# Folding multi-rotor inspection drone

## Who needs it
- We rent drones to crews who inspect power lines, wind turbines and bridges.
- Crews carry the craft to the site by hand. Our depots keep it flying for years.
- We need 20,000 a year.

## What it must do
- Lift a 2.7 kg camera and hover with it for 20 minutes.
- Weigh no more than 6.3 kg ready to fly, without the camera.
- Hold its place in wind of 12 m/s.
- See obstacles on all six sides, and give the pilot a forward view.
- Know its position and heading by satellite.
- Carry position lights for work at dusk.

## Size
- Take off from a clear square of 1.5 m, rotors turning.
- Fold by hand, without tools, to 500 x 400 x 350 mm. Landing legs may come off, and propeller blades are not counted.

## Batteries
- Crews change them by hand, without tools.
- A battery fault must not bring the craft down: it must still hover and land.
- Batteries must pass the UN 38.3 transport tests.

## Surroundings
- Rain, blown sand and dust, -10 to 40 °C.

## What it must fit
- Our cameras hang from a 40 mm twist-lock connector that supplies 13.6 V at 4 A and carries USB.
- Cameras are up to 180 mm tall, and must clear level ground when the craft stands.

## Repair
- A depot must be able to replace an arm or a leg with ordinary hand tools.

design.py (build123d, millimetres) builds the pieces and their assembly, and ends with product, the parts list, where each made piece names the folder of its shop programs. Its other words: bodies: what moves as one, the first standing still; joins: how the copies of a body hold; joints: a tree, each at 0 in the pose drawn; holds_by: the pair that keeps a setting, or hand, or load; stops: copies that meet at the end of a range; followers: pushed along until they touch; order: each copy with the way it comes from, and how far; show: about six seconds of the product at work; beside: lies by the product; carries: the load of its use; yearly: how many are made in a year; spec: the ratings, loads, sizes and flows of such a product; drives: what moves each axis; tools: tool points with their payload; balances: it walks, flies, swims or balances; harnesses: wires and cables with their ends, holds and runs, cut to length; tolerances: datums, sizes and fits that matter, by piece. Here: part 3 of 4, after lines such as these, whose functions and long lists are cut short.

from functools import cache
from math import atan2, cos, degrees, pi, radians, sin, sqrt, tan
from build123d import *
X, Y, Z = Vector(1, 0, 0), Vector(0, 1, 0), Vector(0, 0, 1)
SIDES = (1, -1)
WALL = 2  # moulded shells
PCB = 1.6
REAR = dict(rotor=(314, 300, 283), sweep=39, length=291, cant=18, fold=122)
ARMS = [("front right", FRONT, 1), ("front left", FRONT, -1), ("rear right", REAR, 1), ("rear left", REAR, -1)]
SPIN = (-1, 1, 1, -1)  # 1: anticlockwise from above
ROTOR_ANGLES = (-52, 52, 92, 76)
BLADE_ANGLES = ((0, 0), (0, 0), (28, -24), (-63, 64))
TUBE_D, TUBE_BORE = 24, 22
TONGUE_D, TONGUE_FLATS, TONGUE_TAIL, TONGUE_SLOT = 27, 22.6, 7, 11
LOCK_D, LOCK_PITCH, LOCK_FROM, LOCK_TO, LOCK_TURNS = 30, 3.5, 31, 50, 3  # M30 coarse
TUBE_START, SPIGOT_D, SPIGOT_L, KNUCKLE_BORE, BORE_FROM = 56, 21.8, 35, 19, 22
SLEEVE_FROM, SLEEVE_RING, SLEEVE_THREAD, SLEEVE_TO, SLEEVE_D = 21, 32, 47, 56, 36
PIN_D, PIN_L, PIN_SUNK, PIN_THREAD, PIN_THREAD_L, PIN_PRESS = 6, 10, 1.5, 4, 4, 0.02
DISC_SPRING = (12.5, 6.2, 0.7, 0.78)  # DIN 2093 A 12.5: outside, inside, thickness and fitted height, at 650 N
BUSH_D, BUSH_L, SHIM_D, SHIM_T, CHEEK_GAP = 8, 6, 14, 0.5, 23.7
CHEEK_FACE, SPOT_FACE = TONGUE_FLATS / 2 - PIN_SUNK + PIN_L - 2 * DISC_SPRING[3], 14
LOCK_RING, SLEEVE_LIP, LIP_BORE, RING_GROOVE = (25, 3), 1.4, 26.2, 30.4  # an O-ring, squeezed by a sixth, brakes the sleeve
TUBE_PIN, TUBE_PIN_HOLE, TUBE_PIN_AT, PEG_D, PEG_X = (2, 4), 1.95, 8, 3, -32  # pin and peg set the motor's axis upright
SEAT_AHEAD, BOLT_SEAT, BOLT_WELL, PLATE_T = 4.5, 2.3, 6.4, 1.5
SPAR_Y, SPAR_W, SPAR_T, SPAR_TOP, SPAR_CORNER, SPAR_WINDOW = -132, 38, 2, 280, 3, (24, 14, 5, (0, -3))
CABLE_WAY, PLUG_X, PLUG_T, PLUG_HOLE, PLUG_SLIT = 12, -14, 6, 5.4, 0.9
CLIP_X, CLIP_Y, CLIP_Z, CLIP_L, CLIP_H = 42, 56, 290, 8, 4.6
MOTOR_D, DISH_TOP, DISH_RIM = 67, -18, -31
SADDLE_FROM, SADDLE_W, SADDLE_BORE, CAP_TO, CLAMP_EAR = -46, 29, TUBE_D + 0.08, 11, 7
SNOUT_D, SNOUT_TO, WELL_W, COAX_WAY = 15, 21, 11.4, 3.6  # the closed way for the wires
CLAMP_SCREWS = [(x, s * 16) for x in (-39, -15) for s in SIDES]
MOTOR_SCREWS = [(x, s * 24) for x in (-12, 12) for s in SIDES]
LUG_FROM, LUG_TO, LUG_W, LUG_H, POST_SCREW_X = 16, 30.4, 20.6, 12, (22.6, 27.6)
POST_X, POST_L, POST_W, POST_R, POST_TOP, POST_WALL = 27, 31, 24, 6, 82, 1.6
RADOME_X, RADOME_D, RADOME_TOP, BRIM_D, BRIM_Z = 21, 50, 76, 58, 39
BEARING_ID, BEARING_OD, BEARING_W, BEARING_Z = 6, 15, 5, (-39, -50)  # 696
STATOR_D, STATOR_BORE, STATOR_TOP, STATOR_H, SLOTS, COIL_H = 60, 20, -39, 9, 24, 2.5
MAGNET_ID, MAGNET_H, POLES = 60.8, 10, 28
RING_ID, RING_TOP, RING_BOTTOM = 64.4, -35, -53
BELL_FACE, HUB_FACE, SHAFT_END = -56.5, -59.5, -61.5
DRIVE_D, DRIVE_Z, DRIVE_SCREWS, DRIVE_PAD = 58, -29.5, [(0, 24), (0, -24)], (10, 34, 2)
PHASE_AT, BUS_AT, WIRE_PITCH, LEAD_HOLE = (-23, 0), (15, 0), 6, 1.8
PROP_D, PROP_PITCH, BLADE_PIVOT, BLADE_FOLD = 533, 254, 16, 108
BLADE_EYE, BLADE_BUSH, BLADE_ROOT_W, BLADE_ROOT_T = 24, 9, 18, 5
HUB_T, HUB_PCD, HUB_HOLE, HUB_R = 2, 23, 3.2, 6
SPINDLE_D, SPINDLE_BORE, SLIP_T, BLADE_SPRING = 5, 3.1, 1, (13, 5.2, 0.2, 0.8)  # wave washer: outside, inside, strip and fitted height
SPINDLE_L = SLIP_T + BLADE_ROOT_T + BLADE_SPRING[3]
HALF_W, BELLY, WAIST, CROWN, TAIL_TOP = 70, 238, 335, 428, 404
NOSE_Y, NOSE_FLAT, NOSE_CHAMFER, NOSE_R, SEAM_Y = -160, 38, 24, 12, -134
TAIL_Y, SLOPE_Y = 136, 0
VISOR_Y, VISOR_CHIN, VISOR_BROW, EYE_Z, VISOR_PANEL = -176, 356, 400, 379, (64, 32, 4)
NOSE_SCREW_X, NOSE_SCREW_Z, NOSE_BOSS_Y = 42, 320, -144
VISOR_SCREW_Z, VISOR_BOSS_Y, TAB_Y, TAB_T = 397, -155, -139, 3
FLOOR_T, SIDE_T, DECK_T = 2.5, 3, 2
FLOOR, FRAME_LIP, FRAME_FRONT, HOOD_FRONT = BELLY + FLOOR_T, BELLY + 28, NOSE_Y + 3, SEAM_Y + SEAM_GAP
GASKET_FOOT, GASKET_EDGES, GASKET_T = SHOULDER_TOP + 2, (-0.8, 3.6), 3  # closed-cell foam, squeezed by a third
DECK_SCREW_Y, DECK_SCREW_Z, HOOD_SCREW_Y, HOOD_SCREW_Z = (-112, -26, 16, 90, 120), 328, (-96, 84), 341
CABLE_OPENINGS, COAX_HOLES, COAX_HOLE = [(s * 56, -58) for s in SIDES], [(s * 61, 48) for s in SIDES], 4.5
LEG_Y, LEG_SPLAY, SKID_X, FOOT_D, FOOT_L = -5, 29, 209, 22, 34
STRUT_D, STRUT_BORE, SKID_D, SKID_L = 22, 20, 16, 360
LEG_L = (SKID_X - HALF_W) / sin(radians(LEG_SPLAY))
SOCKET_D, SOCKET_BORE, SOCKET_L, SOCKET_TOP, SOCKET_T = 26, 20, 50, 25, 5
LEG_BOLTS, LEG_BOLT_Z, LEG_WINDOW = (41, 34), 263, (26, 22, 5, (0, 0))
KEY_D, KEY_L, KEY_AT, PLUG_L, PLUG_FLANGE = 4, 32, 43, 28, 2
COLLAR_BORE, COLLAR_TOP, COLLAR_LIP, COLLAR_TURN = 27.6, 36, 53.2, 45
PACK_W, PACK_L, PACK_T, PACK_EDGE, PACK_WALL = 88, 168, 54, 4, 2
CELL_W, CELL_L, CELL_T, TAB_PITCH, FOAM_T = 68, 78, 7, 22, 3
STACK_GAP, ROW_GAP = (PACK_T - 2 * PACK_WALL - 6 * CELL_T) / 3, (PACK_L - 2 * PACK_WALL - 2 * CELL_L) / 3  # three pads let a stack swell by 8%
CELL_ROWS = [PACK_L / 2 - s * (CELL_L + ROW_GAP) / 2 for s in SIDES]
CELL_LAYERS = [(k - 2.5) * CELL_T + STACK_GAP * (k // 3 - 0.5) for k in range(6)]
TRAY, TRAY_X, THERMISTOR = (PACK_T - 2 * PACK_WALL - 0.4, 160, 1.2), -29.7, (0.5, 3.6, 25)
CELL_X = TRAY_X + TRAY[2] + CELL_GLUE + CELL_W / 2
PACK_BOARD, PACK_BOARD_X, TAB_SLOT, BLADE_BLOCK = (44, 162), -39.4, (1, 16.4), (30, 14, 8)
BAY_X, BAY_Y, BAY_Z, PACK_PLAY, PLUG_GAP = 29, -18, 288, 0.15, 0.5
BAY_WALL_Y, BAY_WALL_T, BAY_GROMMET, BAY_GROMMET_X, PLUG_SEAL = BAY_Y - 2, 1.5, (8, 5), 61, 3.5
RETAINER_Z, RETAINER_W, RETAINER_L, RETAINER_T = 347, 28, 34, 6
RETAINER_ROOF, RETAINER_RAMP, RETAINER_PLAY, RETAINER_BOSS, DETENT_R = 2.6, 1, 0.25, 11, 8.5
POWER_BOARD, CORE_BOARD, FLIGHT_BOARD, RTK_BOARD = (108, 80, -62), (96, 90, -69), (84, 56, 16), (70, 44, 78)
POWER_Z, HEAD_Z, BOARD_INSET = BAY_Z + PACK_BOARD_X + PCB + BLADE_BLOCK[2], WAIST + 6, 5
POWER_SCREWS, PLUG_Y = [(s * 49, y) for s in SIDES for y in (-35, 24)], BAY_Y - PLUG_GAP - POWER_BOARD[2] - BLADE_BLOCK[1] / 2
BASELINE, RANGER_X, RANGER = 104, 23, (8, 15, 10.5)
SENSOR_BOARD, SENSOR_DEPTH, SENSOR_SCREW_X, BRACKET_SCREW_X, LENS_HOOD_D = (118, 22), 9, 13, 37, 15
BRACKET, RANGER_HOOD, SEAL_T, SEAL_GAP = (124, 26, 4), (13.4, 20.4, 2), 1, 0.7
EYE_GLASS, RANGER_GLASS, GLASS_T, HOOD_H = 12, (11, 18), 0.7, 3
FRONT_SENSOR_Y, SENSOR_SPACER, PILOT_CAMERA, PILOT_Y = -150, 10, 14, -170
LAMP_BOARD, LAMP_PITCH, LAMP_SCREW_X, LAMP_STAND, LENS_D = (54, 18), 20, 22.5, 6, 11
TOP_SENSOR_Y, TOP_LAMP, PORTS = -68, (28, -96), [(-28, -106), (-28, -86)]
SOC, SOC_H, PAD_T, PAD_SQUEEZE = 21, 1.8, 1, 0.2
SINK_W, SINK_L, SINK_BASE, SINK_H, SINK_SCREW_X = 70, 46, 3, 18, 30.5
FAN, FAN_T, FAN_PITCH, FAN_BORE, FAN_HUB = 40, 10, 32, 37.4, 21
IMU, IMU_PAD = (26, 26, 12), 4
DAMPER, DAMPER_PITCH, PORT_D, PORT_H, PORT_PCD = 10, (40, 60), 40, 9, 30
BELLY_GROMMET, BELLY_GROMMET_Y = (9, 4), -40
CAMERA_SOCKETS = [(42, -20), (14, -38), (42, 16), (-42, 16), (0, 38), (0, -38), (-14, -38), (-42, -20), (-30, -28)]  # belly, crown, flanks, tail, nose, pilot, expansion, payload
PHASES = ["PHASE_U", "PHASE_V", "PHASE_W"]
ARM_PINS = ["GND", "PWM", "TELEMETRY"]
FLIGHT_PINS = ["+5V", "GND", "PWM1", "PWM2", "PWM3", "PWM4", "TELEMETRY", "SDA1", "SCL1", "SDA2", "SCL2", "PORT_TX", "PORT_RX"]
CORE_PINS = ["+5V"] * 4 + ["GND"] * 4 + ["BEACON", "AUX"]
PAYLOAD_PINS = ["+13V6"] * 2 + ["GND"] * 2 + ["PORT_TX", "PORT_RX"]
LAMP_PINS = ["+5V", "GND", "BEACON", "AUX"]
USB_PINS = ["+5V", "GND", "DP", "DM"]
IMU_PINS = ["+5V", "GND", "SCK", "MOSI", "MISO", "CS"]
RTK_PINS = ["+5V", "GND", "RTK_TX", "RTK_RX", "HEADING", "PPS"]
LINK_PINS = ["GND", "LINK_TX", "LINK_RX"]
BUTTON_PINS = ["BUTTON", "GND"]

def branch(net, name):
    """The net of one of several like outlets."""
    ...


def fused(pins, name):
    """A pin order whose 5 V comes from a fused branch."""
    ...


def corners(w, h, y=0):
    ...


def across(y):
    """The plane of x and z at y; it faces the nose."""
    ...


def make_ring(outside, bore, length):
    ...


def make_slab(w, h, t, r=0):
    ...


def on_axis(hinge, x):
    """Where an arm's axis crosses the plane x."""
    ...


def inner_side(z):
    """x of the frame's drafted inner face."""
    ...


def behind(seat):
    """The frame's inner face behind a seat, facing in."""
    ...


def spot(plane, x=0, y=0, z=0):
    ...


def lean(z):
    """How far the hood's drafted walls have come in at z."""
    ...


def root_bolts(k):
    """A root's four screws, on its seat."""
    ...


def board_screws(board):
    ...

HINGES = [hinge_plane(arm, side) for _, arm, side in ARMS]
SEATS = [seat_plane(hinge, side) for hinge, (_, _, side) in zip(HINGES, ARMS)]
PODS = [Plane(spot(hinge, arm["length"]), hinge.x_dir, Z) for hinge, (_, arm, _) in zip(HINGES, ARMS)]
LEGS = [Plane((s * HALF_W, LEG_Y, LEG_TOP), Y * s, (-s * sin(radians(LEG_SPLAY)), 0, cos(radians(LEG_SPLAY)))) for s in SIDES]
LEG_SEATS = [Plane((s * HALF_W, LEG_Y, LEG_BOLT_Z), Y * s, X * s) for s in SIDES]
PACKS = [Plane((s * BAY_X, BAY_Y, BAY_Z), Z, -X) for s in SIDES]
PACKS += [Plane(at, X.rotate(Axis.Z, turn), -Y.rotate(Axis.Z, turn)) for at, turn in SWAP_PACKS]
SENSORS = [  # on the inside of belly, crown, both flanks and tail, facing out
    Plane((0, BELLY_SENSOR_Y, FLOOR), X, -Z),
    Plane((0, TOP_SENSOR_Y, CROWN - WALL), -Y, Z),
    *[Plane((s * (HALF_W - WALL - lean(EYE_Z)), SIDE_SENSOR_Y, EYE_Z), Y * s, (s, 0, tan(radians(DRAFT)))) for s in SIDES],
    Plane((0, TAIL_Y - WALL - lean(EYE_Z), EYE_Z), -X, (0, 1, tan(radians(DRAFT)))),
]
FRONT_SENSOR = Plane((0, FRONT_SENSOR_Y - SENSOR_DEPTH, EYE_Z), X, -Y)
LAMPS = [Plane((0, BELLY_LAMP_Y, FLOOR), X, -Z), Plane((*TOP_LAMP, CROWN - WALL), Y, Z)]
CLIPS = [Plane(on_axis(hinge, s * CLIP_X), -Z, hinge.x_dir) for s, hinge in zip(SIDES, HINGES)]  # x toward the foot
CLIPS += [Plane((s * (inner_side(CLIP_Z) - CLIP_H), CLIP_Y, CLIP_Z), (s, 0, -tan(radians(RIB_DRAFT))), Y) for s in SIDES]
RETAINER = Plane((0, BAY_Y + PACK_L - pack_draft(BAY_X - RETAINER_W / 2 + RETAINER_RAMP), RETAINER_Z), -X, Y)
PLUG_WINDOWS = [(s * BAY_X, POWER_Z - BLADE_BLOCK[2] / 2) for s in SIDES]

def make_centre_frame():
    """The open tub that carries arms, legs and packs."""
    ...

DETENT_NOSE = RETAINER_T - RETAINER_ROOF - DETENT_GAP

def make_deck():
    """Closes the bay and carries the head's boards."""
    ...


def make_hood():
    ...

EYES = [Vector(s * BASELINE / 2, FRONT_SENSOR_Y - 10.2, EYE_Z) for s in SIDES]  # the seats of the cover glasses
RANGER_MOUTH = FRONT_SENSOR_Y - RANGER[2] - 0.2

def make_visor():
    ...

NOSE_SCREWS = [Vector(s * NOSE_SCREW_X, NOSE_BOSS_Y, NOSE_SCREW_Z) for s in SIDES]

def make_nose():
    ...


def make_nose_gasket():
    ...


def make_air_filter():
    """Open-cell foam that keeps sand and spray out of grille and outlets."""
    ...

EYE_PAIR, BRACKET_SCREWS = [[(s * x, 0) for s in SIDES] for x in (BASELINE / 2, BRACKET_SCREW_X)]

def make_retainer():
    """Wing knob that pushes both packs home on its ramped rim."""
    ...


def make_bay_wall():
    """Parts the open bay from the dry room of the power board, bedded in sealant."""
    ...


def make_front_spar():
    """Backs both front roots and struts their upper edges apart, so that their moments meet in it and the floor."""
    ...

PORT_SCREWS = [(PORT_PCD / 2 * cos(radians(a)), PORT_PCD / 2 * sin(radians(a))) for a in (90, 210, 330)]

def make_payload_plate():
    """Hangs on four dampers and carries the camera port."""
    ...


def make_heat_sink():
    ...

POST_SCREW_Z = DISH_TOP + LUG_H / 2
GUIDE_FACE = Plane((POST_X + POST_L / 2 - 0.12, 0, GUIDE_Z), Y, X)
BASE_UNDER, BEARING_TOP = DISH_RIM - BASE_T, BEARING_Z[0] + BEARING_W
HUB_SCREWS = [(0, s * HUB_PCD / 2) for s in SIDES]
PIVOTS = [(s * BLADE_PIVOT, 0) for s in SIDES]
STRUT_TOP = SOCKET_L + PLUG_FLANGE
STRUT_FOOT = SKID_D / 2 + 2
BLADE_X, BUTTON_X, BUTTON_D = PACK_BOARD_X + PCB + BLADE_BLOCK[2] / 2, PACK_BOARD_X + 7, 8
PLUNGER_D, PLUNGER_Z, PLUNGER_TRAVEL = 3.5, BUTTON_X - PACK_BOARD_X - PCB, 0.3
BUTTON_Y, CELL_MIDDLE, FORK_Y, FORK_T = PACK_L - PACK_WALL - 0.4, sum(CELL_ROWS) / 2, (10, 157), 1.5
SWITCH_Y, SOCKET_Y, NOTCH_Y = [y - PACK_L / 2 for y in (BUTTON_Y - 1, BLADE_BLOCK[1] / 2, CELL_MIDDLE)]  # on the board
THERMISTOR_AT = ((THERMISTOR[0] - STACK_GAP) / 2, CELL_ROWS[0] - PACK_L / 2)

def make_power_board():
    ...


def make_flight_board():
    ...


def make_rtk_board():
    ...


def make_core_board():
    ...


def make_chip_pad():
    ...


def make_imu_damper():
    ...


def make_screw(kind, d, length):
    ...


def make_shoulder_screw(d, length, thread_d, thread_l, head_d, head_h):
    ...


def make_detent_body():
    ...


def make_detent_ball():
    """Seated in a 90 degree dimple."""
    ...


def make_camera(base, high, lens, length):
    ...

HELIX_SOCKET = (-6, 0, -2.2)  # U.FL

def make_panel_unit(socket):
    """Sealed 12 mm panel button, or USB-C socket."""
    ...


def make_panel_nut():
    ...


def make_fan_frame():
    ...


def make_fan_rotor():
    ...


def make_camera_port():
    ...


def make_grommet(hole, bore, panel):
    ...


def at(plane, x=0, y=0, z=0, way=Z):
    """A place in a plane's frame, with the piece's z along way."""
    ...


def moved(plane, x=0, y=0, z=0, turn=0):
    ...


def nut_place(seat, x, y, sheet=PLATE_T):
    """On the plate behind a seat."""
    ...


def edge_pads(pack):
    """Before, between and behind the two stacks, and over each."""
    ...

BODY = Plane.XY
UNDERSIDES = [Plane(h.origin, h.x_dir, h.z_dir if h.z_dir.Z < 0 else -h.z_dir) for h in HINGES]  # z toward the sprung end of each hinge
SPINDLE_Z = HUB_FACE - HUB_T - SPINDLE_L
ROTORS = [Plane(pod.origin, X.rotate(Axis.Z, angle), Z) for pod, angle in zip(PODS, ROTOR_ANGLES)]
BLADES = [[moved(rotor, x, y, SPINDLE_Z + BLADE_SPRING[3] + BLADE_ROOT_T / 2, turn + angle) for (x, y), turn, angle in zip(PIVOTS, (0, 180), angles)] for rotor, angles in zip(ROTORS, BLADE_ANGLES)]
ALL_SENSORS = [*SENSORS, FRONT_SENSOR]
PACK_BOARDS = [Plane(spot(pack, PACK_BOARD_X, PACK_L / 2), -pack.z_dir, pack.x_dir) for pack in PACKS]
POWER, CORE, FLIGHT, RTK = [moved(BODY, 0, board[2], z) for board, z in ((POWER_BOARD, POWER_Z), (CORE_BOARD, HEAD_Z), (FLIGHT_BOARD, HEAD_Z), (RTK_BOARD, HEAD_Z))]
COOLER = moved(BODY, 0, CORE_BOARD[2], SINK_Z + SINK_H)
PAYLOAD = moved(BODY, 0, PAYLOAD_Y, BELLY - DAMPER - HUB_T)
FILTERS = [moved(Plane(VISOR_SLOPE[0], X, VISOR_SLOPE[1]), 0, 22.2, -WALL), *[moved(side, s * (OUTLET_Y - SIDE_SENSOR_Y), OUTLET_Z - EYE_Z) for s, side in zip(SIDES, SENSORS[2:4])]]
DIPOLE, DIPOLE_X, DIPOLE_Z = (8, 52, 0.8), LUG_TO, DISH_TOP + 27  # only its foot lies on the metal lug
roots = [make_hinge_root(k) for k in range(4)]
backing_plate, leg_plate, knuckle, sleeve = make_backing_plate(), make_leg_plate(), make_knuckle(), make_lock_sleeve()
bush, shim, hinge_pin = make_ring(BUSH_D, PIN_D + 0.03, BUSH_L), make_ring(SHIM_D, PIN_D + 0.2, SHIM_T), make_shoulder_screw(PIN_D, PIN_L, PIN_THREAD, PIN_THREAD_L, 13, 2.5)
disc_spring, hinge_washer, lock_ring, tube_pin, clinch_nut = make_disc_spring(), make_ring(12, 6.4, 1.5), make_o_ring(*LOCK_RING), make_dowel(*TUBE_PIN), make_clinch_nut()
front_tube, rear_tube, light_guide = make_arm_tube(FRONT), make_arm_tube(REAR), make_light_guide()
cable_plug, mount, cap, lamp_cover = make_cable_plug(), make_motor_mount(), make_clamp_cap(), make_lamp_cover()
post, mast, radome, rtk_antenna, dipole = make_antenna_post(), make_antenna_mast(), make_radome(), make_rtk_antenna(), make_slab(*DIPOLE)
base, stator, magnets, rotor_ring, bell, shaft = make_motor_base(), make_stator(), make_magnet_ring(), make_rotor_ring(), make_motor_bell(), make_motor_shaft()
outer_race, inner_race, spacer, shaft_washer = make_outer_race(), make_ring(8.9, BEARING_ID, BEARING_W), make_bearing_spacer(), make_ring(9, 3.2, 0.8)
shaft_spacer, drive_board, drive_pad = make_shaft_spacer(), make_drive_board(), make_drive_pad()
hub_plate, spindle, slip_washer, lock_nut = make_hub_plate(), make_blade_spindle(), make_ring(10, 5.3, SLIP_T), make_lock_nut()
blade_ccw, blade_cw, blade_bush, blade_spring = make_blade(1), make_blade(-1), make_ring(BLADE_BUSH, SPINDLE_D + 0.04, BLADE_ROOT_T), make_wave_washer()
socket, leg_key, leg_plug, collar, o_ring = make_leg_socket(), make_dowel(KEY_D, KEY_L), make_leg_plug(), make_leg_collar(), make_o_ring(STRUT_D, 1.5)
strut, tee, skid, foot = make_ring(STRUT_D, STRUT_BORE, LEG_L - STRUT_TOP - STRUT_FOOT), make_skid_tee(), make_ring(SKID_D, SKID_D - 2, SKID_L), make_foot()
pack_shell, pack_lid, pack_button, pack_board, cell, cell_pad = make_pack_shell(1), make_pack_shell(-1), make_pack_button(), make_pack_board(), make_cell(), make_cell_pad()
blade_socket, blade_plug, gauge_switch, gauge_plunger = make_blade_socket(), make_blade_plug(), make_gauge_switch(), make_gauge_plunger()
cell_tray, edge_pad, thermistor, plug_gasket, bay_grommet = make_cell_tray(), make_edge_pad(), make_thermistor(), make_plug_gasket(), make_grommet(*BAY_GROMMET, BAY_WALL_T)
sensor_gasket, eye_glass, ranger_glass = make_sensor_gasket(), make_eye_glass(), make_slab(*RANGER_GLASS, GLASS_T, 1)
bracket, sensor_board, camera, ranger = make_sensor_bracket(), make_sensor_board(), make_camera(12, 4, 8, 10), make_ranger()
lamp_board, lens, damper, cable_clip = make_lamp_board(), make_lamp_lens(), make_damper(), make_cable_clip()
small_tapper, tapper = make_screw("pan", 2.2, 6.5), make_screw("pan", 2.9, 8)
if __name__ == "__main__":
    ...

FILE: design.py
    long_tapper, air_filter, panel_nut = make_screw("pan", 2.9, 9.5), make_air_filter(), make_panel_nut()

    assembly = Compound(children=[
        Location() * make_centre_frame(),  # Centre frame-1
        Location() * make_deck(),  # Deck-1
        Location() * make_hood(),  # Hood-1
        Location() * make_visor(),  # Visor-1
        Location() * make_nose(),  # Nose-1
        across((SEAM_Y + HOOD_FRONT + GASKET_T) / 2).location * make_nose_gasket(),  # Nose gasket-1
        *[at(place, way=-Z) * air_filter for place in FILTERS],  # Air filter
        *[at(BODY, s * HALF_W, y, DECK_SCREW_Z, X * s) * long_tapper for s in SIDES for y in DECK_SCREW_Y],  # Deck screw
        *[at(BODY, s * (HALF_W - lean(HOOD_SCREW_Z - 2)), y, HOOD_SCREW_Z, X * s) * long_tapper for s in SIDES for y in HOOD_SCREW_Y],  # Hood screw
        *[at(BODY, *(p - Y * WALL), -Y) * long_tapper for p in NOSE_SCREWS],  # Nose screw
        *[at(BODY, s * NOSE_SCREW_X, TAB_Y + TAB_T - 0.57, VISOR_SCREW_Z, Y) * make_screw("pan", 2.9, 25) for s in SIDES],  # Visor screw
        HINGES[0].location * roots[0],  # Front right root-1
        HINGES[1].location * roots[1],  # Front left root-1
        HINGES[2].location * roots[2],  # Rear right root-1
        HINGES[3].location * roots[3],  # Rear left root-1
        Location() * make_front_spar(),  # Front spar-1
        *[at(behind(seat), z=z, way=way) * backing_plate for seat, z, way in zip(SEATS[2:], (PLATE_T, 0), (-Z, Z))],  # Backing plate
        *[nut_place(seat, *p, SPAR_T if k < 2 else PLATE_T) * clinch_nut for k, seat in enumerate(SEATS) for p in root_bolts(k)],  # Root nut
        *[at(seat, *p, BOLT_SEAT) * make_screw("button", 3, 10) for k, seat in enumerate(SEATS[:2]) for p in root_bolts(k)],  # Spar screw
        *[at(seat, *p, BOLT_SEAT) * make_screw("button", 3, 8) for k, seat in enumerate(SEATS[2:], 2) for p in root_bolts(k)],  # Root screw
        *[at(h, z=s * (CHEEK_GAP / 2 + 0.2), way=Z * s) * bush for h in HINGES for s in SIDES],  # Hinge bush
        *[at(h, z=s * TONGUE_FLATS / 2, way=Z * s) * shim for h in HINGES for s in SIDES],  # Hinge shim
        *[at(h, z=s * (TONGUE_FLATS / 2 - PIN_SUNK), way=Z * s) * hinge_pin for h in UNDERSIDES for s in SIDES],  # Hinge pin
        *[at(h, z=CHEEK_FACE + (1 - s) * DISC_SPRING[3], way=Z * s) * disc_spring for h in UNDERSIDES for s in SIDES],  # Hinge spring
        *[at(h, z=-CHEEK_FACE, way=-Z) * hinge_washer for h in UNDERSIDES],  # Hinge washer
        *[h.location * knuckle for h in HINGES],  # Knuckle
        *[at(h, way=X) * sleeve for h in HINGES],  # Lock sleeve
        *[at(h, SLEEVE_TO - SLEEVE_LIP - LOCK_RING[1] / 2, way=X) * lock_ring for h in HINGES],  # Sleeve ring
        *[p.location * front_tube for p in PODS[:2]],  # Front arm tube
        *[p.location * rear_tube for p in PODS[2:]],  # Rear arm tube
        *[at(h, TUBE_START + TUBE_PIN_AT, TUBE_D / 2 - 0.1, way=-Y) * tube_pin for h in HINGES],  # Tube pin
        *[at(p, PLUG_X, way=X) * cable_plug for p in PODS],  # Cable plug
        *[p.location * mount for p in PODS],  # Motor mount
        *[p.location * cap for p in PODS],  # Clamp cap
        *[at(p, x, y, CLAMP_EAR) * make_screw("cap", 3, 14) for p in PODS for x, y in CLAMP_SCREWS],  # Clamp screw
        *[p.location * post for p in PODS[:2]],  # Antenna post
        *[p.location * mast for p in PODS[2:]],  # Antenna mast
        *[at(p, x, s * (POST_W / 2 + flare), POST_SCREW_Z, Y * s) * make_screw("button", 2.5, 5) for p, flare in zip(PODS, (-0.07, -0.07, 0.12, 0.12)) for s in SIDES for x in POST_SCREW_X],  # Post screw
        *[at(p, RADOME_X, 0, BRIM_Z) * radome for p in PODS[2:]],  # Radome
        *[at(p, RADOME_X, 0, BRIM_Z) * rtk_antenna for p in PODS[2:]],  # Satellite antenna
        *[at(p, DIPOLE_X, 0, DIPOLE_Z, X) * dipole for p in PODS],  # Link antenna
        *[p.location * lamp_cover for p in PODS],  # Lamp cover
        *[p.location * GUIDE_FACE.location * light_guide for p in PODS],  # Light guide
        *[p.location * base for p in PODS],  # Motor base
        *[at(p, x, y, DISH_TOP) * make_screw("button", 3, 14) for p in PODS for x, y in MOTOR_SCREWS],  # Motor screw
        *[at(p, z=DRIVE_Z) * drive_board for p in PODS],  # Drive board
        *[at(p, -12, 0, (DISH_RIM + DRIVE_Z - DRIVE_PAD[2]) / 2) * drive_pad for p in PODS],  # Drive pad
        *[at(p, x, y, DRIVE_Z + PCB) * make_screw("button", 2.5, 5) for p in PODS for x, y in DRIVE_SCREWS],  # Drive screw
        *[at(p, z=STATOR_TOP) * stator for p in PODS],  # Stator
        *[at(p, z=z) * outer_race for p in PODS for z in BEARING_Z],  # Bearing outer ring
        *[at(p, z=z) * inner_race for p in PODS for z in BEARING_Z],  # Bearing inner ring
        *[at(p, z=BEARING_Z[1] + BEARING_W) * spacer for p in PODS],  # Bearing spacer
        *[at(r, z=BEARING_Z[1] + BEARING_W) * shaft_spacer for r in ROTORS],  # Shaft spacer
        *[r.location * bell for r in ROTORS],  # Motor bell
        *[at(r, z=RING_BOTTOM) * rotor_ring for r in ROTORS],  # Rotor ring
        *[at(r, z=STATOR_TOP - (STATOR_H + MAGNET_H) / 2) * magnets for r in ROTORS],  # Magnet ring
        *[at(r, z=SHAFT_END) * shaft for r in ROTORS],  # Motor shaft
        *[at(r, z=BEARING_TOP) * shaft_washer for r in ROTORS],  # Shaft washer
        *[at(r, z=BEARING_TOP + 0.8) * make_screw("button", 3, 6) for r in ROTORS],  # Shaft screw
        *[at(r, z=z - HUB_T) * hub_plate for r in ROTORS for z in (HUB_FACE, SPINDLE_Z)],  # Hub plate
        *[at(r, x, y, SPINDLE_Z) * spindle for r in ROTORS for x, y in PIVOTS + HUB_SCREWS],  # Blade spindle
        *[at(r, x, y, SPINDLE_Z + SPINDLE_L - SLIP_T) * slip_washer for r in ROTORS for x, y in PIVOTS],  # Blade washer
        *[at(r, x, y, SPINDLE_Z) * blade_spring for r in ROTORS for x, y in PIVOTS],  # Blade spring
        *[at(b, z=-BLADE_ROOT_T / 2) * blade_bush for pair in BLADES for b in pair],  # Blade bush
        *[b.location * blade_ccw for pair, spin in zip(BLADES, SPIN) for b in pair if spin > 0],  # Blade CCW
        *[b.location * blade_cw for pair, spin in zip(BLADES, SPIN) for b in pair if spin < 0],  # Blade CW
        *[at(r, x, y, HUB_FACE) * make_screw("button", 3, 16) for r in ROTORS for x, y in PIVOTS],  # Blade screw
        *[at(r, x, y, SPINDLE_Z - HUB_T, -Z) * lock_nut for r in ROTORS for x, y in PIVOTS],  # Blade nut
        *[at(r, x, y, SPINDLE_Z - HUB_T, -Z) * make_screw("cap", 3, 16) for r in ROTORS for x, y in HUB_SCREWS],  # Hub screw
        *[leg.location * socket for leg in LEGS],  # Leg socket
        *[behind(seat).location * leg_plate for seat in LEG_SEATS],  # Leg plate
        *[nut_place(seat, *p) * clinch_nut for seat in LEG_SEATS for p in corners(*LEG_BOLTS)],  # Leg nut
        *[at(seat, *p, SOCKET_T) * make_screw("button", 3, 12) for seat in LEG_SEATS for p in corners(*LEG_BOLTS)],  # Leg screw
        *[at(leg, -KEY_L / 2, 0, -KEY_AT, X) * leg_key for leg in LEGS],  # Leg key
        *[at(leg, z=-SOCKET_L) * leg_plug for leg in LEGS],  # Leg plug
        *[moved(leg, turn=-COLLAR_TURN).location * collar for leg in LEGS],  # Leg collar
        *[at(leg, z=-(STRUT_TOP + COLLAR_LIP) / 2) * o_ring for leg in LEGS],  # Collar ring
        *[at(leg, z=STRUT_FOOT - LEG_L) * strut for leg in LEGS],  # Leg strut
        *[at(leg, z=-LEG_L) * tee for leg in LEGS],  # Skid tee
        *[at(leg, -SKID_L / 2, 0, -LEG_L, X) * skid for leg in LEGS],  # Skid
        *[at(leg, s * (SKID_L / 2 + 3 - FOOT_L), 0, -LEG_L, X * s) * foot for leg in LEGS for s in SIDES],  # Foot
        *[pack.location * pack_shell for pack in PACKS],  # Pack shell
        *[pack.location * pack_lid for pack in PACKS],  # Pack lid
        *[at(pack, BUTTON_X, BUTTON_Y, 0, Y) * pack_button for pack in PACKS],  # Pack button
        *[board.location * pack_board for board in PACK_BOARDS],  # Pack board
        *[at(board, 0, -PACK_L / 2, PCB) * blade_socket for board in PACK_BOARDS],  # Blade socket
        *[at(board, 0, SWITCH_Y, PCB) * gauge_switch for board in PACK_BOARDS],  # Gauge switch
        *[at(board, 0, SWITCH_Y, PCB) * gauge_plunger for board in PACK_BOARDS],  # Gauge plunger
        *[at(pack, CELL_X, y, z) * cell for pack in PACKS for y in CELL_ROWS for z in CELL_LAYERS],  # Cell
        *[at(pack, CELL_X, y, k * (3 * CELL_T + STACK_GAP) - FOAM_T / 2) * cell_pad for pack in PACKS for y in CELL_ROWS for k in (-1, 0, 1)],  # Cell pad
        *[place * edge_pad for pack in PACKS for place in edge_pads(pack)],  # Edge pad
        *[at(board, z=TRAY_X - PACK_BOARD_X) * cell_tray for board in PACK_BOARDS],  # Cell tray
        *[at(board, *THERMISTOR_AT, PCB) * thermistor for board in PACK_BOARDS],  # Cell thermistor
        RETAINER.location * make_retainer(),  # Retainer-1
        at(RETAINER, way=-Z) * make_ring(5, 4, 8),  # Retainer insert-1
        at(RETAINER, 0, DETENT_R, DETENT_NOSE) * make_detent_body(),  # Detent body-1
        at(RETAINER, 0, DETENT_R, DETENT_NOSE) * make_detent_ball(),  # Detent ball-1
        RETAINER.location * make_shoulder_screw(5, RETAINER_T, 4, 8, 9, 4),  # Retainer screw-1
        POWER.location * make_power_board(),  # Power board-1
        *[Plane((s * BAY_X, BAY_Y - PLUG_GAP, POWER_Z), -X, -Z).location * blade_plug for s in SIDES],  # Blade plug
        across(BAY_WALL_Y).location * make_bay_wall(),  # Bay wall-1

        *[at(across(BAY_WALL_Y), *p, -FOAM_T) * plug_gasket for p in PLUG_WINDOWS],  # Plug gasket
        *[at(across(BAY_WALL_Y), s * BAY_GROMMET_X, CLIP_Z) * bay_grommet for s in SIDES],  # Bay grommet
        *[at(POWER, x, y, PCB) * long_tapper for x, y in POWER_SCREWS],  # Power screw
        CORE.location * make_core_board(),  # Core board-1
        FLIGHT.location * make_flight_board(),  # Flight board-1
        RTK.location * make_rtk_board(),  # Satellite board-1
        *[at(place, x, y, PCB) * tapper for place, board in ((CORE, CORE_BOARD), (FLIGHT, FLIGHT_BOARD), (RTK, RTK_BOARD)) for x, y in board_screws(board)],  # Board screw
        at(CORE, z=PCB) * make_slab(SOC, SOC, SOC_H),  # Vision processor-1
        at(CORE, z=PCB + SOC_H - PAD_SQUEEZE / 2) * make_chip_pad(),  # Chip pad-1
        at(COOLER, z=-SINK_H) * make_heat_sink(),  # Heat sink-1
        *[at(COOLER, s * SINK_SCREW_X, 0, SINK_BASE - SINK_H) * long_tapper for s in SIDES],  # Sink screw
        COOLER.location * make_fan_frame(),  # Fan frame-1
        COOLER.location * make_fan_rotor(),  # Fan rotor-1
        *[at(COOLER, x, y, FAN_T) * make_screw("button", 3, 16) for x, y in corners(FAN_PITCH, FAN_PITCH)],  # Fan screw
        at(FLIGHT, z=PCB) * make_imu_damper(),  # Inertial damper-1
        at(FLIGHT, z=PCB + IMU_PAD) * make_slab(*IMU, 3),  # Inertial module-1
        *[s.location * bracket for s in SENSORS],  # Sensor bracket
        *[at(s, z=-SEAL_GAP) * sensor_gasket for s in SENSORS],  # Sensor gasket
        *[place * eye_glass for place in (*[at(s, *p, HOOD_H - GLASS_T) for s in SENSORS for p in EYE_PAIR], *[at(BODY, *eye, -Y) for eye in EYES])],  # Eye glass
        *[place * ranger_glass for place in (*[at(s, RANGER_X, 0, HOOD_H - GLASS_T) for s in SENSORS], at(BODY, RANGER_X, RANGER_MOUTH, EYE_Z, -Y))],  # Ranger glass
        *[at(s, t * BRACKET_SCREW_X, 0, wall) * make_screw("pan", 2.2, 9.5) for s, wall in zip(SENSORS, (FLOOR_T, *[WALL] * 4)) for t in SIDES],  # Bracket screw
        *[at(s, z=-SENSOR_DEPTH, way=-Z) * sensor_board for s in ALL_SENSORS],  # Sensor board
        *[at(s, t * SENSOR_SCREW_X, 0, -SENSOR_DEPTH - PCB, -Z) * small_tapper for s in SENSORS for t in SIDES],  # Sensor screw
        *[at(FRONT_SENSOR, t * SENSOR_SCREW_X, 0, -SENSOR_DEPTH) * make_ring(5, 2.4, SENSOR_SPACER) for t in SIDES],  # Sensor spacer
        *[at(FRONT_SENSOR, t * SENSOR_SCREW_X, 0, -SENSOR_DEPTH - PCB, -Z) * make_screw("pan", 2.2, 16) for t in SIDES],  # Spacer screw
        *[at(s, t * BASELINE / 2, 0, -SENSOR_DEPTH) * camera for s in ALL_SENSORS for t in SIDES],  # Vision camera
        *[at(s, RANGER_X, 0, -SENSOR_DEPTH) * ranger for s in ALL_SENSORS],  # Infrared ranger
        at(BODY, 0, PILOT_Y + 8, EYE_Z, -Y) * make_camera(PILOT_CAMERA, 8, 10, 12),  # Pilot camera-1
        *[at(lamp, z=-LAMP_STAND - PCB) * lamp_board for lamp in LAMPS],  # Lamp board
        *[at(lamp, s * LAMP_PITCH / 2) * lens for lamp in LAMPS for s in SIDES],  # Lamp lens
        *[at(lamp, s * LAMP_SCREW_X, 0, -LAMP_STAND - PCB, -Z) * small_tapper for lamp in LAMPS for s in SIDES],  # Lamp screw
        at(BODY, *PORTS[0], CROWN) * make_panel_unit(False),  # Power button-1
        at(BODY, *PORTS[1], CROWN) * make_panel_unit(True),  # Expansion port-1
        *[at(BODY, *p, CROWN - WALL, -Z) * panel_nut for p in PORTS],  # Panel nut
        PAYLOAD.location * make_payload_plate(),  # Payload plate-1
        PAYLOAD.location * make_camera_port(),  # Camera port-1
        *[at(PAYLOAD, x, y, HUB_T) * make_screw("button", 3, 8) for x, y in PORT_SCREWS],  # Port screw
        *[at(PAYLOAD, x, y, HUB_T) * damper for x, y in corners(*DAMPER_PITCH)],  # Damper
        *[at(PAYLOAD, x, y, z, way) * make_screw("button", 3, 6) for z, way in ((0, -Z), (HUB_T + DAMPER + FLOOR_T, Z)) for x, y in corners(*DAMPER_PITCH)],  # Damper screw
        at(BODY, 0, BELLY_GROMMET_Y, BELLY) * make_grommet(*BELLY_GROMMET, FLOOR_T),  # Belly grommet-1
        *[clip.location * cable_clip for clip in CLIPS],  # Cable clip
    ])


def one(piece, k):
    return f"{piece}-{k + 1}"


def some(piece, count, k=0):
    """The copies of a piece in the k-th of several equal sub-assemblies."""
    return [one(piece, k * count + i) for i in range(count)]


def put(copies, way=None, travel=40):
    step = {"put": [copies] if isinstance(copies, str) else list(copies)}
    return step if way is None else {**step, "from": way, "travel": travel}


def group(name, *steps):
    return {"group": name, "steps": list(steps)}


def made(material, finish, *names, **more):
    return {name: {"folder": name.lower().replace(" ", "_"), "material": material, "finish": finish, **more} for name in names}


def bought(what, material, finish, grams, **more):
    return {"bought": what, "material": material, "finish": finish, "grams": grams, **more}


def standard(what, *names, finish="black stainless steel"):
    return {name: {"bought": what, "material": "stainless steel 304", "finish": finish} for name in names}


def thread(male, d, pitch, start, end):
    return {"male": male, "d": d, "pitch": pitch, "from": start, "to": end}


def root_of(k):
    return f"{ARMS[k][0].capitalize()} root-1"


def plate_of(k):
    return "Front spar-1" if k < 2 else one("Backing plate", k - 2)


def tube_of(k):
    return one("Front arm tube" if k < 2 else "Rear arm tube", k % 2)


def post_of(k):
    return one("Antenna post" if k < 2 else "Antenna mast", k % 2)


def blades_of(k):
    return some("Blade CCW" if SPIN[k] > 0 else "Blade CW", 2, k // 2)


def arm_bodies(k):
    name = ARMS[k][0]
    singles = ["Knuckle", "Tube pin", "Cable plug", "Motor mount", "Clamp cap", "Link antenna", "Lamp cover", "Light guide", "Motor base", "Drive board", "Drive pad", "Stator", "Bearing spacer"]
    sets = {"Hinge shim": 2, "Hinge pin": 2, "Clamp screw": 4, "Post screw": 4, "Motor screw": 4, "Drive screw": 2, "Bearing outer ring": 2}
    turning = {"Motor bell": 1, "Rotor ring": 1, "Magnet ring": 1, "Motor shaft": 1, "Shaft spacer": 1, "Shaft washer": 1, "Shaft screw": 1, "Bearing inner ring": 2, "Hub plate": 2, "Blade spindle": 4, "Blade washer": 2, "Blade spring": 2, "Blade screw": 2, "Blade nut": 2, "Hub screw": 2}
    return {
        f"{name} arm": [tube_of(k), post_of(k), one("Hinge spring", 2 * k + 1), *[one(p, k) for p in singles], *[c for p, n in sets.items() for c in some(p, n, k)], *[one(p, k - 2) for p in ("Radome", "Satellite antenna") if k > 1]],
        f"{name} sleeve": [one("Lock sleeve", k), one("Sleeve ring", k)],
        f"{name} rotor": [c for p, n in turning.items() for c in some(p, n, k)],
        **{f"{name} blade {i + 1}": [blade, one("Blade bush", 2 * k + i)] for i, blade in enumerate(blades_of(k))},
    }


def arm_joins(k):
    base, bell, shaft, ring = [one(p, k) for p in ("Motor base", "Motor bell", "Motor shaft", "Rotor ring")]
    return [
        *[[c, root_of(k), "press"] for c in some("Hinge bush", 2, k)], *[[c, one("Knuckle", k), "glue"] for c in some("Hinge shim", 2, k)], [one("Tube pin", k), one("Knuckle", k), "press"],
        *[[one(p, k), tube_of(k), "glue"] for p in ("Knuckle", "Motor mount")], [one("Cable plug", k), tube_of(k), "press"],
        [one("Clamp cap", k), one("Motor mount", k), "glue"],  # bedded in sealant
        [one("Light guide", k), one("Lamp cover", k), "glue"], *[[*pair, "glue"] for pair in zip(some("Blade bush", 2, k), blades_of(k))],
        *[[c, plate_of(k), "press"] for c in some("Root nut", 4, k)],
        [one("Link antenna", k), one("Motor mount", k), "glue"], [one("Lamp cover", k), one("Motor mount", k), "glue"],
        *[[one("Radome", k - 2), c, "glue"] for c in (post_of(k), one("Satellite antenna", k - 2)) if k > 1],
        [one("Stator", k), base, "glue"], [one("Drive pad", k), base, "glue"], *[[c, base, "glue"] for c in some("Bearing outer ring", 2, k)],
        [shaft, bell, "press"], [ring, bell, "glue"], [one("Magnet ring", k), ring, "glue"],
    ]


def stowed(k):
    """Sleeve off and both blades trailing, as an arm is made ready to fold."""
    name, trail = ARMS[k][0], -HINGES[k].y_dir
    turn = (degrees(atan2(trail.Y, trail.X)) - 90 - ROTOR_ANGLES[k] + 180) % 360 - 180
    return {f"{name} lock": 360 * LOCK_TURNS, f"{name} blade 1": 90 - BLADE_ANGLES[k][0] - 4, f"{name} blade 2": -90 - BLADE_ANGLES[k][1] + 4, f"{name} rotor": round(turn)}


def arm_joints(k):
    (name, arm, _), hinge = ARMS[k], HINGES[k]
    first = {**stowed(k + 2), f"{ARMS[k + 2][0]} fold": REAR["fold"]} if k < 2 else {}
    return [
        {"name": f"{name} fold", "type": "hinge", "on": "airframe", "moves": f"{name} arm", "at": hinge.origin, "axis": hinge.z_dir, "range": [0, arm["fold"]], "after": {**first, **stowed(k)}, "holds_by": [one("Hinge shim", 2 * k + (hinge.z_dir.Z > 0)), root_of(k)]},
        {"name": f"{name} lock", "type": "screw", "on": f"{name} arm", "moves": f"{name} sleeve", "at": hinge.origin, "axis": hinge.x_dir, "pitch": LOCK_PITCH, "range": [0, round(360 * (LOCK_TO + 1 - SLEEVE_RING) / LOCK_PITCH)], "comes_out": True,
         "holds_by": [one("Sleeve ring", k), one("Knuckle", k)]},
        {"name": f"{name} rotor", "type": "hinge", "on": f"{name} arm", "moves": f"{name} rotor", "at": spot(PODS[k], z=STATOR_TOP), "axis": Z},
        *[{"name": f"{name} blade {i + 1}", "type": "hinge", "on": f"{name} rotor", "moves": f"{name} blade {i + 1}", "at": BLADES[k][i].origin, "axis": Z,
           "range": [-BLADE_FOLD - BLADE_ANGLES[k][i], BLADE_FOLD - BLADE_ANGLES[k][i]], "holds_by": [one("Blade spring", 2 * k + i), one("Blade bush", 2 * k + i)]} for i in (0, 1)],
    ]


def arm_steps(k):
    name, along, down, side = ARMS[k][0], HINGES[k].x_dir, UNDERSIDES[k].z_dir, HINGES[k].y_dir
    bearings = list(zip(some("Bearing outer ring", 2, k), some("Bearing inner ring", 2, k)))
    return [
        group(f"{name} bell", put(one("Motor bell", k)), put(one("Motor shaft", k), Z), put(one("Rotor ring", k), Z), put(one("Magnet ring", k), Z)),
        group(f"{name} motor", put(one("Motor base", k)), put(bearings[0], -Z), put([one("Bearing spacer", k), one("Shaft spacer", k)], -Z), put(bearings[1], -Z), put(one("Stator", k), -Z), put(f"@{name} bell", -Z),
              *[put(one(p, k), Z) for p in ("Shaft washer", "Shaft screw", "Drive pad", "Drive board")], put(some("Drive screw", 2, k), Z)),
        group(f"{name} sleeve", put(one("Lock sleeve", k)), put(one("Sleeve ring", k), along)),
        group(f"{name} boom", put(tube_of(k)), put(one("Knuckle", k), -along, 60), put(one("Tube pin", k), side), put(f"@{name} sleeve", along, 320),
              *[put(shim, HINGES[k].z_dir * s) for shim, s in zip(some("Hinge shim", 2, k), SIDES)],
              put(one("Motor mount", k), -Z), put(f"@{name} motor", -Z), put(some("Motor screw", 4, k), Z), put(one("Link antenna", k), along)),
        group(f"{name} lower pin", put(one("Hinge pin", 2 * k)), *[put(spring, -down) for spring in some("Hinge spring", 2, k)[::-1]]),
        group(f"{name} upper pin", put(one("Hinge pin", 2 * k + 1)), put(one("Hinge washer", k), down)),
        put(f"@{name} boom", along, 60), put(f"@{name} upper pin", -down, 30), put(f"@{name} lower pin", down, 30),
        # the harness goes down the open tube before plug and cap
        {"put": [one("Cable plug", k)], "path": [along * (1 - PLUG_X), Z * 40]}, put(one("Clamp cap", k), Z), put(some("Clamp screw", 4, k), Z),
    ]


def pod_steps(k):
    name, plates = ARMS[k][0], some("Hub plate", 2, k)
    return [
        put(post_of(k), Z, 70), *[put(some("Post screw", 2, 2 * k + i), PODS[k].y_dir * s) for i, s in enumerate(SIDES)], *[put(one(p, k), PODS[k].x_dir) for p in ("Lamp cover", "Light guide")],
        *([group(f"{name} radome", put(one("Radome", k - 2)), put(one("Satellite antenna", k - 2), -Z)), put(f"@{name} radome", Z)] if k > 1 else []),
        *[group(f"{name} blade {i + 1}", put(blade), put(one("Blade bush", 2 * k + i), Z)) for i, blade in enumerate(blades_of(k))],
        group(f"{name} propeller", put(plates[0]), put(some("Blade screw", 2, k), Z), put(some("Blade spindle", 4, k), -Z), put(some("Blade washer", 2, k), -Z), *[put(f"@{name} blade {i}", -Z) for i in (1, 2)],
              put(some("Blade spring", 2, k), -Z), put(plates[1], -Z), put(some("Blade nut", 2, k), -Z)),
        put(f"@{name} propeller", -Z), put(some("Hub screw", 2, k), -Z),
    ]


def plate_steps(plate, nuts, out):
    """A plate takes its clinch nuts on the press, and is bonded inside the frame's wall."""
    return [group(plate.lower(), put(plate), put(nuts, -out)), {"put": [f"@{plate.lower()}"], "path": [out * -3, Z * 110]}]


def root_steps(k):
    out = SEATS[k].z_dir
    return [
        group(f"{ARMS[k][0]} root", put(root_of(k)), *[put(bush, HINGES[k].z_dir * s) for bush, s in zip(some("Hinge bush", 2, k), SIDES)]),
        put(f"@{ARMS[k][0]} root", out), put(some("Spar screw" if k < 2 else "Root screw", 4, k % 2), out, 60),
    ]


LEG_NAMES = ("right", "left")


def socket_steps(k):
    out = LEG_SEATS[k].z_dir
    return [
        group(f"{LEG_NAMES[k]} socket", put(one("Leg socket", k)), put(one("Leg key", k), Y)),
        *plate_steps(one("Leg plate", k), some("Leg nut", 4, k), out), put(f"@{LEG_NAMES[k]} socket", out), put(some("Leg screw", 4, k), out),
    ]


def leg_steps(k):
    up, along = LEGS[k].z_dir, LEGS[k].x_dir
    return [
        group(f"{LEG_NAMES[k]} leg", put(one("Skid tee", k)), put(one("Skid", k), along, 220), *[put(c, along * s) for c, s in zip(some("Foot", 2, k), SIDES)], put(one("Leg strut", k), up, 50)),
        put(one("Leg plug", k), -up), put(one("Collar ring", k), -up, 50),
        {**put(one("Leg collar", k), -up, 60), "turn": {"at": LEGS[k].origin, "axis": up, "angle": 90}},
        put(f"@{LEG_NAMES[k]} leg", -up, 50),
    ]


def leg_joints(k):
    name, leg = LEG_NAMES[k], LEGS[k]
    return [
        {"name": f"{name} leg", "type": "slide", "on": "airframe", "moves": f"{name} leg", "at": spot(leg, z=-KEY_AT), "axis": -leg.z_dir, "range": [0, PLUG_L], "comes_out": True, "lifted": True,
         "after": {f"{name} collar": 90}, "holds_by": [one("Leg collar", k), one("Leg key", k)]},
        {"name": f"{name} collar", "type": "hinge", "on": f"{name} leg", "moves": f"{name} collar", "at": spot(leg, z=-SOCKET_L), "axis": leg.z_dir, "range": [0, 90], "holds_by": [one("Collar ring", k), one("Leg collar", k)]},
        {"name": f"{name} pack", "type": "slide", "on": "airframe", "moves": f"{name} pack", "at": PACKS[k].origin, "axis": Y, "range": [0, TAIL_Y - BAY_Y], "comes_out": True,
         "after": {"retainer": 90}, "holds_by": ["Retainer-1", one("Pack shell" if k == 0 else "Pack lid", k)]},
    ]


def key_joint(k):
    name, pack = f"pack key {k + 1}", PACKS[k]
    return {"name": name, "type": "slide", "on": f"{LEG_NAMES[k]} pack" if k < 2 else "airframe", "moves": name, "at": spot(pack, BUTTON_X, PACK_L), "axis": -pack.y_dir, "range": [0, PLUNGER_TRAVEL]}


def pack_copies(k):
    return [*[one(p, k) for p in ("Pack shell", "Pack lid", "Pack board", "Blade socket", "Gauge switch", "Cell tray", "Cell thermistor")], *some("Cell", 12, k), *some("Cell pad", 6, k), *some("Edge pad", 5, k)]


def key_copies(k):
    return [one("Gauge plunger", k), one("Pack button", k)]


def stack_of(k, row):
    """Pad, three cells, pad, three cells, pad: each layer is taped to the next."""
    cells, pads = some("Cell", 6, 2 * k + row), some("Cell pad", 3, 2 * k + row)
    return [pads[0], *cells[:3], pads[1], *cells[3:], pads[2]]


def pack_joins(k):
    cells, stacks = some("Cell", 12, k), [stack_of(k, row) for row in (0, 1)]
    return [[one("Pack shell", k), one("Pack lid", k), "weld"], [*key_copies(k), "glue"],
            *[[c, one("Pack board", k), "solder"] for c in (*[one(p, k) for p in ("Blade socket", "Gauge switch", "Cell thermistor")], *cells)],
            *[[*pair, "glue"] for stack in stacks for pair in zip(stack, stack[1:])], *[[c, one("Cell tray", k), "glue"] for c in cells],
            *[[foam, cells[n], "glue"] for foam, n in zip(some("Edge pad", 5, k), (1, 1, 7, 1, 7))]]


def pack_steps(k):
    pack, edges, name = PACKS[k], some("Edge pad", 5, k), f"pack {k + 1}"
    up, front, rear = pack.x_dir, stack_of(k, 0)[::-1], stack_of(k, 1)
    return [
        group(f"{name} board", put(one("Pack board", k)), put(one("Blade socket", k), up), put((one("Gauge switch", k), one("Gauge plunger", k)), up)),
        group(name, put(one("Cell tray", k)), *[put(c, up, 90) for c in (*front[:4], one("Cell thermistor", k), *front[4:], edges[:2], *rear, edges[2], edges[3:])],
              put(f"@{name} board", -up), put(one("Pack button", k), pack.y_dir), put(one("Pack shell", k), pack.z_dir), put(one("Pack lid", k), -pack.z_dir)),
        put(f"@{name}", pack.y_dir if k < 2 else -Y, 180),
    ]


def sensor_steps(k, inward, travel):
    out = ALL_SENSORS[k].z_dir
    board = group(f"sensor board {k + 1}", put(one("Sensor board", k)), put([*some("Vision camera", 2, k), one("Infrared ranger", k)], out))
    glazing = put([*some("Eye glass", 2, k), one("Ranger glass", k)], out)
    if k == len(SENSORS):
        return [board], [glazing, *[put(c, -out) for c in (some("Sensor spacer", 2), f"@sensor board {k + 1}", some("Spacer screw", 2))]]
    fixing = [glazing, put(one("Sensor gasket", k), out), put(f"@sensor board {k + 1}", -out), put(some("Sensor screw", 2, k), -out)]
    return [board, group(f"sensor {k + 1}", put(one("Sensor bracket", k)), *fixing)], [{"put": [f"@sensor {k + 1}"], "path": [out * -6, inward * travel]}, put(some("Bracket screw", 2, k), out)]


def lamp_steps(k):
    return [put(c, -LAMPS[k].z_dir, 110) for c in (some("Lamp lens", 2, k), one("Lamp board", k), some("Lamp screw", 2, k))]


SENSOR_STEPS = [sensor_steps(k, Z if k == 0 else -Z, 110) for k in range(6)]


# 52.8 V: two 12S packs, each with a 50 A fuse, a soft start, and charge and discharge switches in its plus lead; by blade plugs and one ideal diode each to the bus, so neither charges the other.
#   From the bus a 15 A slow fuse, XT30 and arm harness feed each drive (7 A hovering laden, 17 A for seconds). Suppressors clamp the bus at 87 V at most, which all that hangs on it bears.
# 13.6 V, 4 A: synchronous converter with its own fuse on the power board, by the payload lead to the camera port. Each drive makes its own 12 V for its gates and its red and green lamps.
# 5 V, 5 A: synchronous converter with its own fuse, by the core lead to the core board; each camera, lamp board and the fan has a resettable fuse, the USB-C port a current-limited switch.
# 5 V, 1 A: a converter and fuse for the flight board, inertial module and satellite board alone; the 5 A rail backs it through a diode.
# 3.3 V and 0.9 V are made on the board that uses them.
# Each motor hangs on the drive board above it by its three phase leads, and is commanded by the flight board; it has no brake or encoder.
#   A drive measures its current and the bus: it limits at 17 A, and lets the propeller coast instead of feeding back.
# The fan, the six sensor boards, the pilot camera, the payload's USB video pair and the link antennas go to the core board, the satellite antennas to the satellite board.
# A pack's own key wakes it. The power button goes to the flight board, which stops the drives and has the packs open their switches; in the air the stop comes by radio.
# Processor, radio and camera bridge stand without their memories, clocks and filters, and the packs without heaters

COLOURS = ["white", "yellow", "green", "blue", "orange", "violet", "grey", "brown"]


def socket_on(board, number, **more):
    return {"board": board, "ref": f"J{number}", "keyed": "numbered flag on the lead", **more}


def lead(copy, place, out, **more):
    return {"on": copy, "by": "lead", "at": place, "out": out, **more}


def tape(copy, place, along):
    return {"by": "tape", "on": copy, "at": place, "along": along}


def sealed(copy, place, along, **more):
    return {"by": "glue", "on": copy, "at": place, "along": along, **more}


def clipped(k):
    return {"by": one("Cable clip", k), "at": CLIPS[k].origin, "along": CLIPS[k].z_dir}


def cores(nets, a, b, amps=0.02, size="AWG28 PTFE"):
    """Pin to pin; the supply and its return carry the amps."""
    colours = ["black" if net == "GND" else "red" if net[0] == "+" else COLOURS[n % len(COLOURS)] for n, net in enumerate(nets)]
    return [[net, f"{a}.{n + 1}", f"{b}.{n + 1}", f"{size} {colour}", amps if colour in ("red", "black") else 0.02] for n, (net, colour) in enumerate(zip(nets, colours))]


def jumper(name, after, a, b, nets, amps, *way, size="AWG28 PTFE", **holds):
    return {"name": name, "after": after, "ends": {"a": a, "b": b}, "holds": holds, "runs": [{"via": ["a", *way, "b"], "cover": "twisted"}], "wires": cores(nets, "a", "b", amps, size)}


def camera_lead(k, name, after, *way, end=None, **holds):
    nets = [net if net == "GND" else f"{branch(net, k + 1)}>{net}" for net in USB_PINS]
    return jumper(name, after, socket_on("Core board-1", k + 2), end or socket_on(one("Sensor board", k), 1), nets, 0.3, *way, **holds)


def phase_leads(k):
    pod = PODS[k]
    ends = {"coils": lead(one("Stator", k), spot(pod, *PHASE_AT, STATOR_TOP + COIL_H), Z, row=pod.y_dir, pitch=WIRE_PITCH), "drive": socket_on(one("Drive board", k), 3, out=-Z)}
    return {"name": f"{ARMS[k][0].capitalize()} phases", "after": one("Drive board", k), "ends": ends, "runs": [["coils", 6, "drive"]],
            "wires": [[net, f"coils.{n + 1}", f"drive.{n + 1}", "AWG18 silicone black", 10] for n, net in enumerate(PHASES)]}


def arm_harness(k):
    """From drive and antennas down the tube, across the fold's axis and into the body."""
    (name, arm, s), pod, hinge = ARMS[k], PODS[k], HINGES[k]
    plug, on_bench, later = one("Cable plug", k), one("Drive screw", 2 * k), "Board screw-1"
    ends = {"bus": socket_on(one("Drive board", k), 1, out=Z, after=on_bench), "command": socket_on(one("Drive board", k), 2, after=on_bench),
            "supply": socket_on("Power board-1", k + 3, fitted_in_place=True), "signal": socket_on("Power board-1", k + 7, fitted_in_place=True),
            "dipole": lead(one("Link antenna", k), spot(pod, DIPOLE_X), -pod.x_dir), "radio": socket_on("Core board-1", k + 13, exit=-Y if k < 2 else Y, after=later)}
    holds = {"snout": sealed(one("Motor mount", k), spot(pod, SNOUT_TO - 1), pod.x_dir),
             "plug": {"by": plug, "at": spot(pod, PLUG_X + PLUG_T / 2), "along": pod.x_dir, "after": plug}, "root": clipped(k)}
    runs = [["bus", 44, "plug"], ["command", 35, "plug"], ["dipole", 10.5, "snout", 32, "plug"]]
    cables = [{"kind": "coax", "d": 1.13, "from": "dipole", "to": "radio"}]
    if k < 2:
        runs += [{"via": ["plug", 370, hinge.origin, "root"], "cover": "braid"}, ["root", 75, [s * 24, -105, 278], [s * 31, -100, 296], "supply"], ["root", 40, [s * 22, -106, 274], "signal"],
                 ["root", 150, [s * 26, -106, 274], [s * 28, -112, 294], [s * 31, -140, 318], [s * 32, -143, 336], [s * 32, -130, 345], "radio"]]
    else:
        ends |= {"helix": {"on": one("Satellite antenna", k - 2), "by": "U.FL", "at": spot(moved(pod, RADOME_X, 0, BRIM_Z), *HELIX_SOCKET), "out": -Z, "exit": pod.x_dir},
                 "receiver": socket_on("Satellite board-1", k, exit=Y, after=later)}
        holds |= {"wall": {"by": one("Bay grommet", k - 2), "at": [s * BAY_GROMMET_X, BAY_WALL_Y - BAY_WALL_T / 2, CLIP_Z], "along": Y},
                  "deck": sealed("Deck-1", [*COAX_HOLES[k - 2], WAIST - DECK_T / 2], Z, after=later)}
        runs += [{"via": ["plug", 365, hinge.origin, on_axis(hinge, s * HALF_W), on_axis(hinge, CLIPS[k].origin.X), "root"], "cover": "braid"},
                 ["root", 78, "wall", 70, [s * 57, -48, 298], [s * 50, -63, 298], "supply"], ["wall", 55, [s * 54, -44, 287], "signal"],
                 ["wall", 130, [s * 61, -44, 312], [s * 60, -46, 338], [s * 56, -24, 346], [s * 42, -15, 346], "radio"],
                 ["helix", 80, spot(pod, 35, 0, 14), "snout"], ["root", 60, [s * 61, 40, 308], "deck", 80, [s * 57, 74, 349], [s * 44, 90, 347], "receiver"]]
        cables.append({"kind": "coax", "d": 1.13, "from": "helix", "to": "receiver"})
    wires = [[f"VBUS>{branch('VBUS', k + 1)}", "bus.1", "supply.2", "AWG16 silicone red", 7], ["GND", "bus.2", "supply.1", "AWG16 silicone black", 7],
             *cores([f"PWM>PWM{k + 1}" if net == "PWM" else net for net in ARM_PINS], "command", "signal")]
    return {"name": f"{name.capitalize()} arm", "after": f"@{name} lower pin", "ends": ends, "holds": holds, "runs": runs, "wires": wires, "cables": cables}


def fed(pins, name):
    """The nets of a lead from a fused branch to its load."""
    return [net if net == source else f"{source}>{net}" for source, net in zip(fused(pins, name), pins)]


def payload_harness():
    """Supply and commands from the power board, and the picture by USB to the core board."""
    port, first = len(CAMERA_SOCKETS), len(PAYLOAD_PINS)
    video = [[net if net == "GND" else branch(net, port), f"video.{n + 1}", f"port.{first + n}", f"AWG28 PTFE {colour}", 0.02] for n, net, colour in zip((1, 2, 3), USB_PINS[1:], ("black", "green", "white"))]
    return {"name": "Payload lead", "after": "Power screw-1",
            "ends": {"power": socket_on("Power board-1", 13, fitted_in_place=True), "port": lead("Camera port-1", spot(PAYLOAD, 0, -PORT_D / 2, -PORT_H / 2), -Y),
                     "video": socket_on("Core board-1", 17, fitted_in_place=True, after="Board screw-1")},
            "holds": {"grommet": {"by": "Belly grommet-1", "at": [0, BELLY_GROMMET_Y, BELLY + FLOOR_T / 2], "along": Z}, "flank": tape("Centre frame-1", [1.2 - inner_side(CLIP_Z), -70, CLIP_Z], Z)},
            "runs": [{"via": ["power", 125, [7, -103, 282], [7, -108, 264], [4, -92, 251], [0, -55, 252], "grommet", 70, [0, -25, 221], "port"], "cover": "twisted"},
                     {"via": ["grommet", 115, [-14, -50, 251], [-54, -68, 251], "flank", 125, [-58, -70, 336], [-52, -76, 360], [-38, -92, 366], "video"], "cover": "twisted"}],
            "wires": [*cores(PAYLOAD_PINS, "power", "port", 2, "AWG24 PTFE"), *video]}


def body_harnesses():
    power, core, flight, last = "Power board-1", "Core board-1", "Flight board-1", "Inertial module-1"
    return [
        payload_harness(),
        jumper("Belly lamp lead", "Power screw-1", socket_on(power, 14), socket_on("Lamp board-1", 1), fed(LAMP_PINS, "LAMPS"), 0.5, 45, [-5, -104, 277]),
        jumper("Flight lead", "Board screw-1", socket_on(power, 11), socket_on(flight, 1), fed(FLIGHT_PINS, "FLIGHT"), 0.7, 195, [14, -52, 305], [46, -57, 319], [55, -57, 338], [52, -35, 358], [42, 0, 363]),
        jumper("Core lead", "Board screw-1", socket_on(power, 12), socket_on(core, 1), fed(CORE_PINS, "CORE"), 0.9, 150, [-14, -52, 305], [-46, -57, 319], [-56, -57, 338], [-52, -63, 361], size="AWG26 PTFE"),
        jumper("Link lead", last, socket_on(core, 10), socket_on(flight, 4), LINK_PINS, 0.02, 40, [-14, -18, 361]),
        jumper("Satellite lead", last, socket_on(flight, 3), socket_on("Satellite board-1", 1), RTK_PINS, 0.3, 38, [0, 50, 361]),
        jumper("Inertial lead", last, socket_on(flight, 2), lead(last, spot(FLIGHT, 6, 0, PCB + IMU_PAD + IMU[2]), Z), IMU_PINS, 0.1, 45, [17, 16, 368]),
        jumper("Fan lead", last, socket_on(core, 12), lead("Fan frame-1", spot(COOLER, 10, FAN / 2, 2), Y), fed(USB_PINS[:2], "FAN"), 0.12, 28),
        jumper("Button lead", last, socket_on(flight, 5), lead("Power button-1", [*PORTS[0], CROWN - 12], -Z), BUTTON_PINS, 0.02, 150, [-30, -20, 385], [-36, -70, 394], [-32, -102, 398]),
        jumper("Crown lamp lead", last, socket_on(core, 11), socket_on("Lamp board-2", 1), fed(LAMP_PINS, "LAMPS"), 0.5, 125, [42, -66, 385], [40, -58, 405], [30, -74, 400], [28, -88, 392]),
        camera_lead(0, "Belly sensor lead", last, 170, [40, -102, 365], [28, -126, 352], [14, -146, 338], [0, -138, 285], end=socket_on("Sensor board-1", 1, after="Bracket screw-1")),
        camera_lead(1, "Crown sensor lead", last, 100, [22, -112, 372], [26, -124, 390], [8, -124, 404], "tape", 45, tape=tape("Sensor board-2", [0, -106, CROWN - WALL - SENSOR_DEPTH - PCB - 1.2], Y)),
        camera_lead(2, "Right sensor lead", last, 100, [40, -48, 385], [36, -34, 400], [34, -22, 388]),
        camera_lead(3, "Left sensor lead", last, 100, [-42, -48, 385], [-42, -34, 402], [-38, -22, 390]),
        camera_lead(4, "Tail sensor lead", last, 60, [-2, -22, 366], "tape", 122, [-4, 50, 374], [0, 90, 380], tape=tape(last, spot(FLIGHT, -6, 0, PCB + IMU_PAD + IMU[2] + 1.2), Y)),
        camera_lead(5, "Nose sensor lead", last, 55, [0, -116, 374]),
        camera_lead(6, "Pilot camera lead", last, 95, [-13, -116, 380], [-6, -146, 394], [-2, -155, 388], end=lead("Pilot camera-1", [0, PILOT_Y + 8, EYE_Z], Y)),
        camera_lead(7, "Expansion lead", last, 115, [-44, -98, 372], [-44, -116, 388], [-42, -104, 402], [-34, -90, 398], end=lead("Expansion port-1", [*PORTS[1], CROWN - 12], -Z)),
    ]
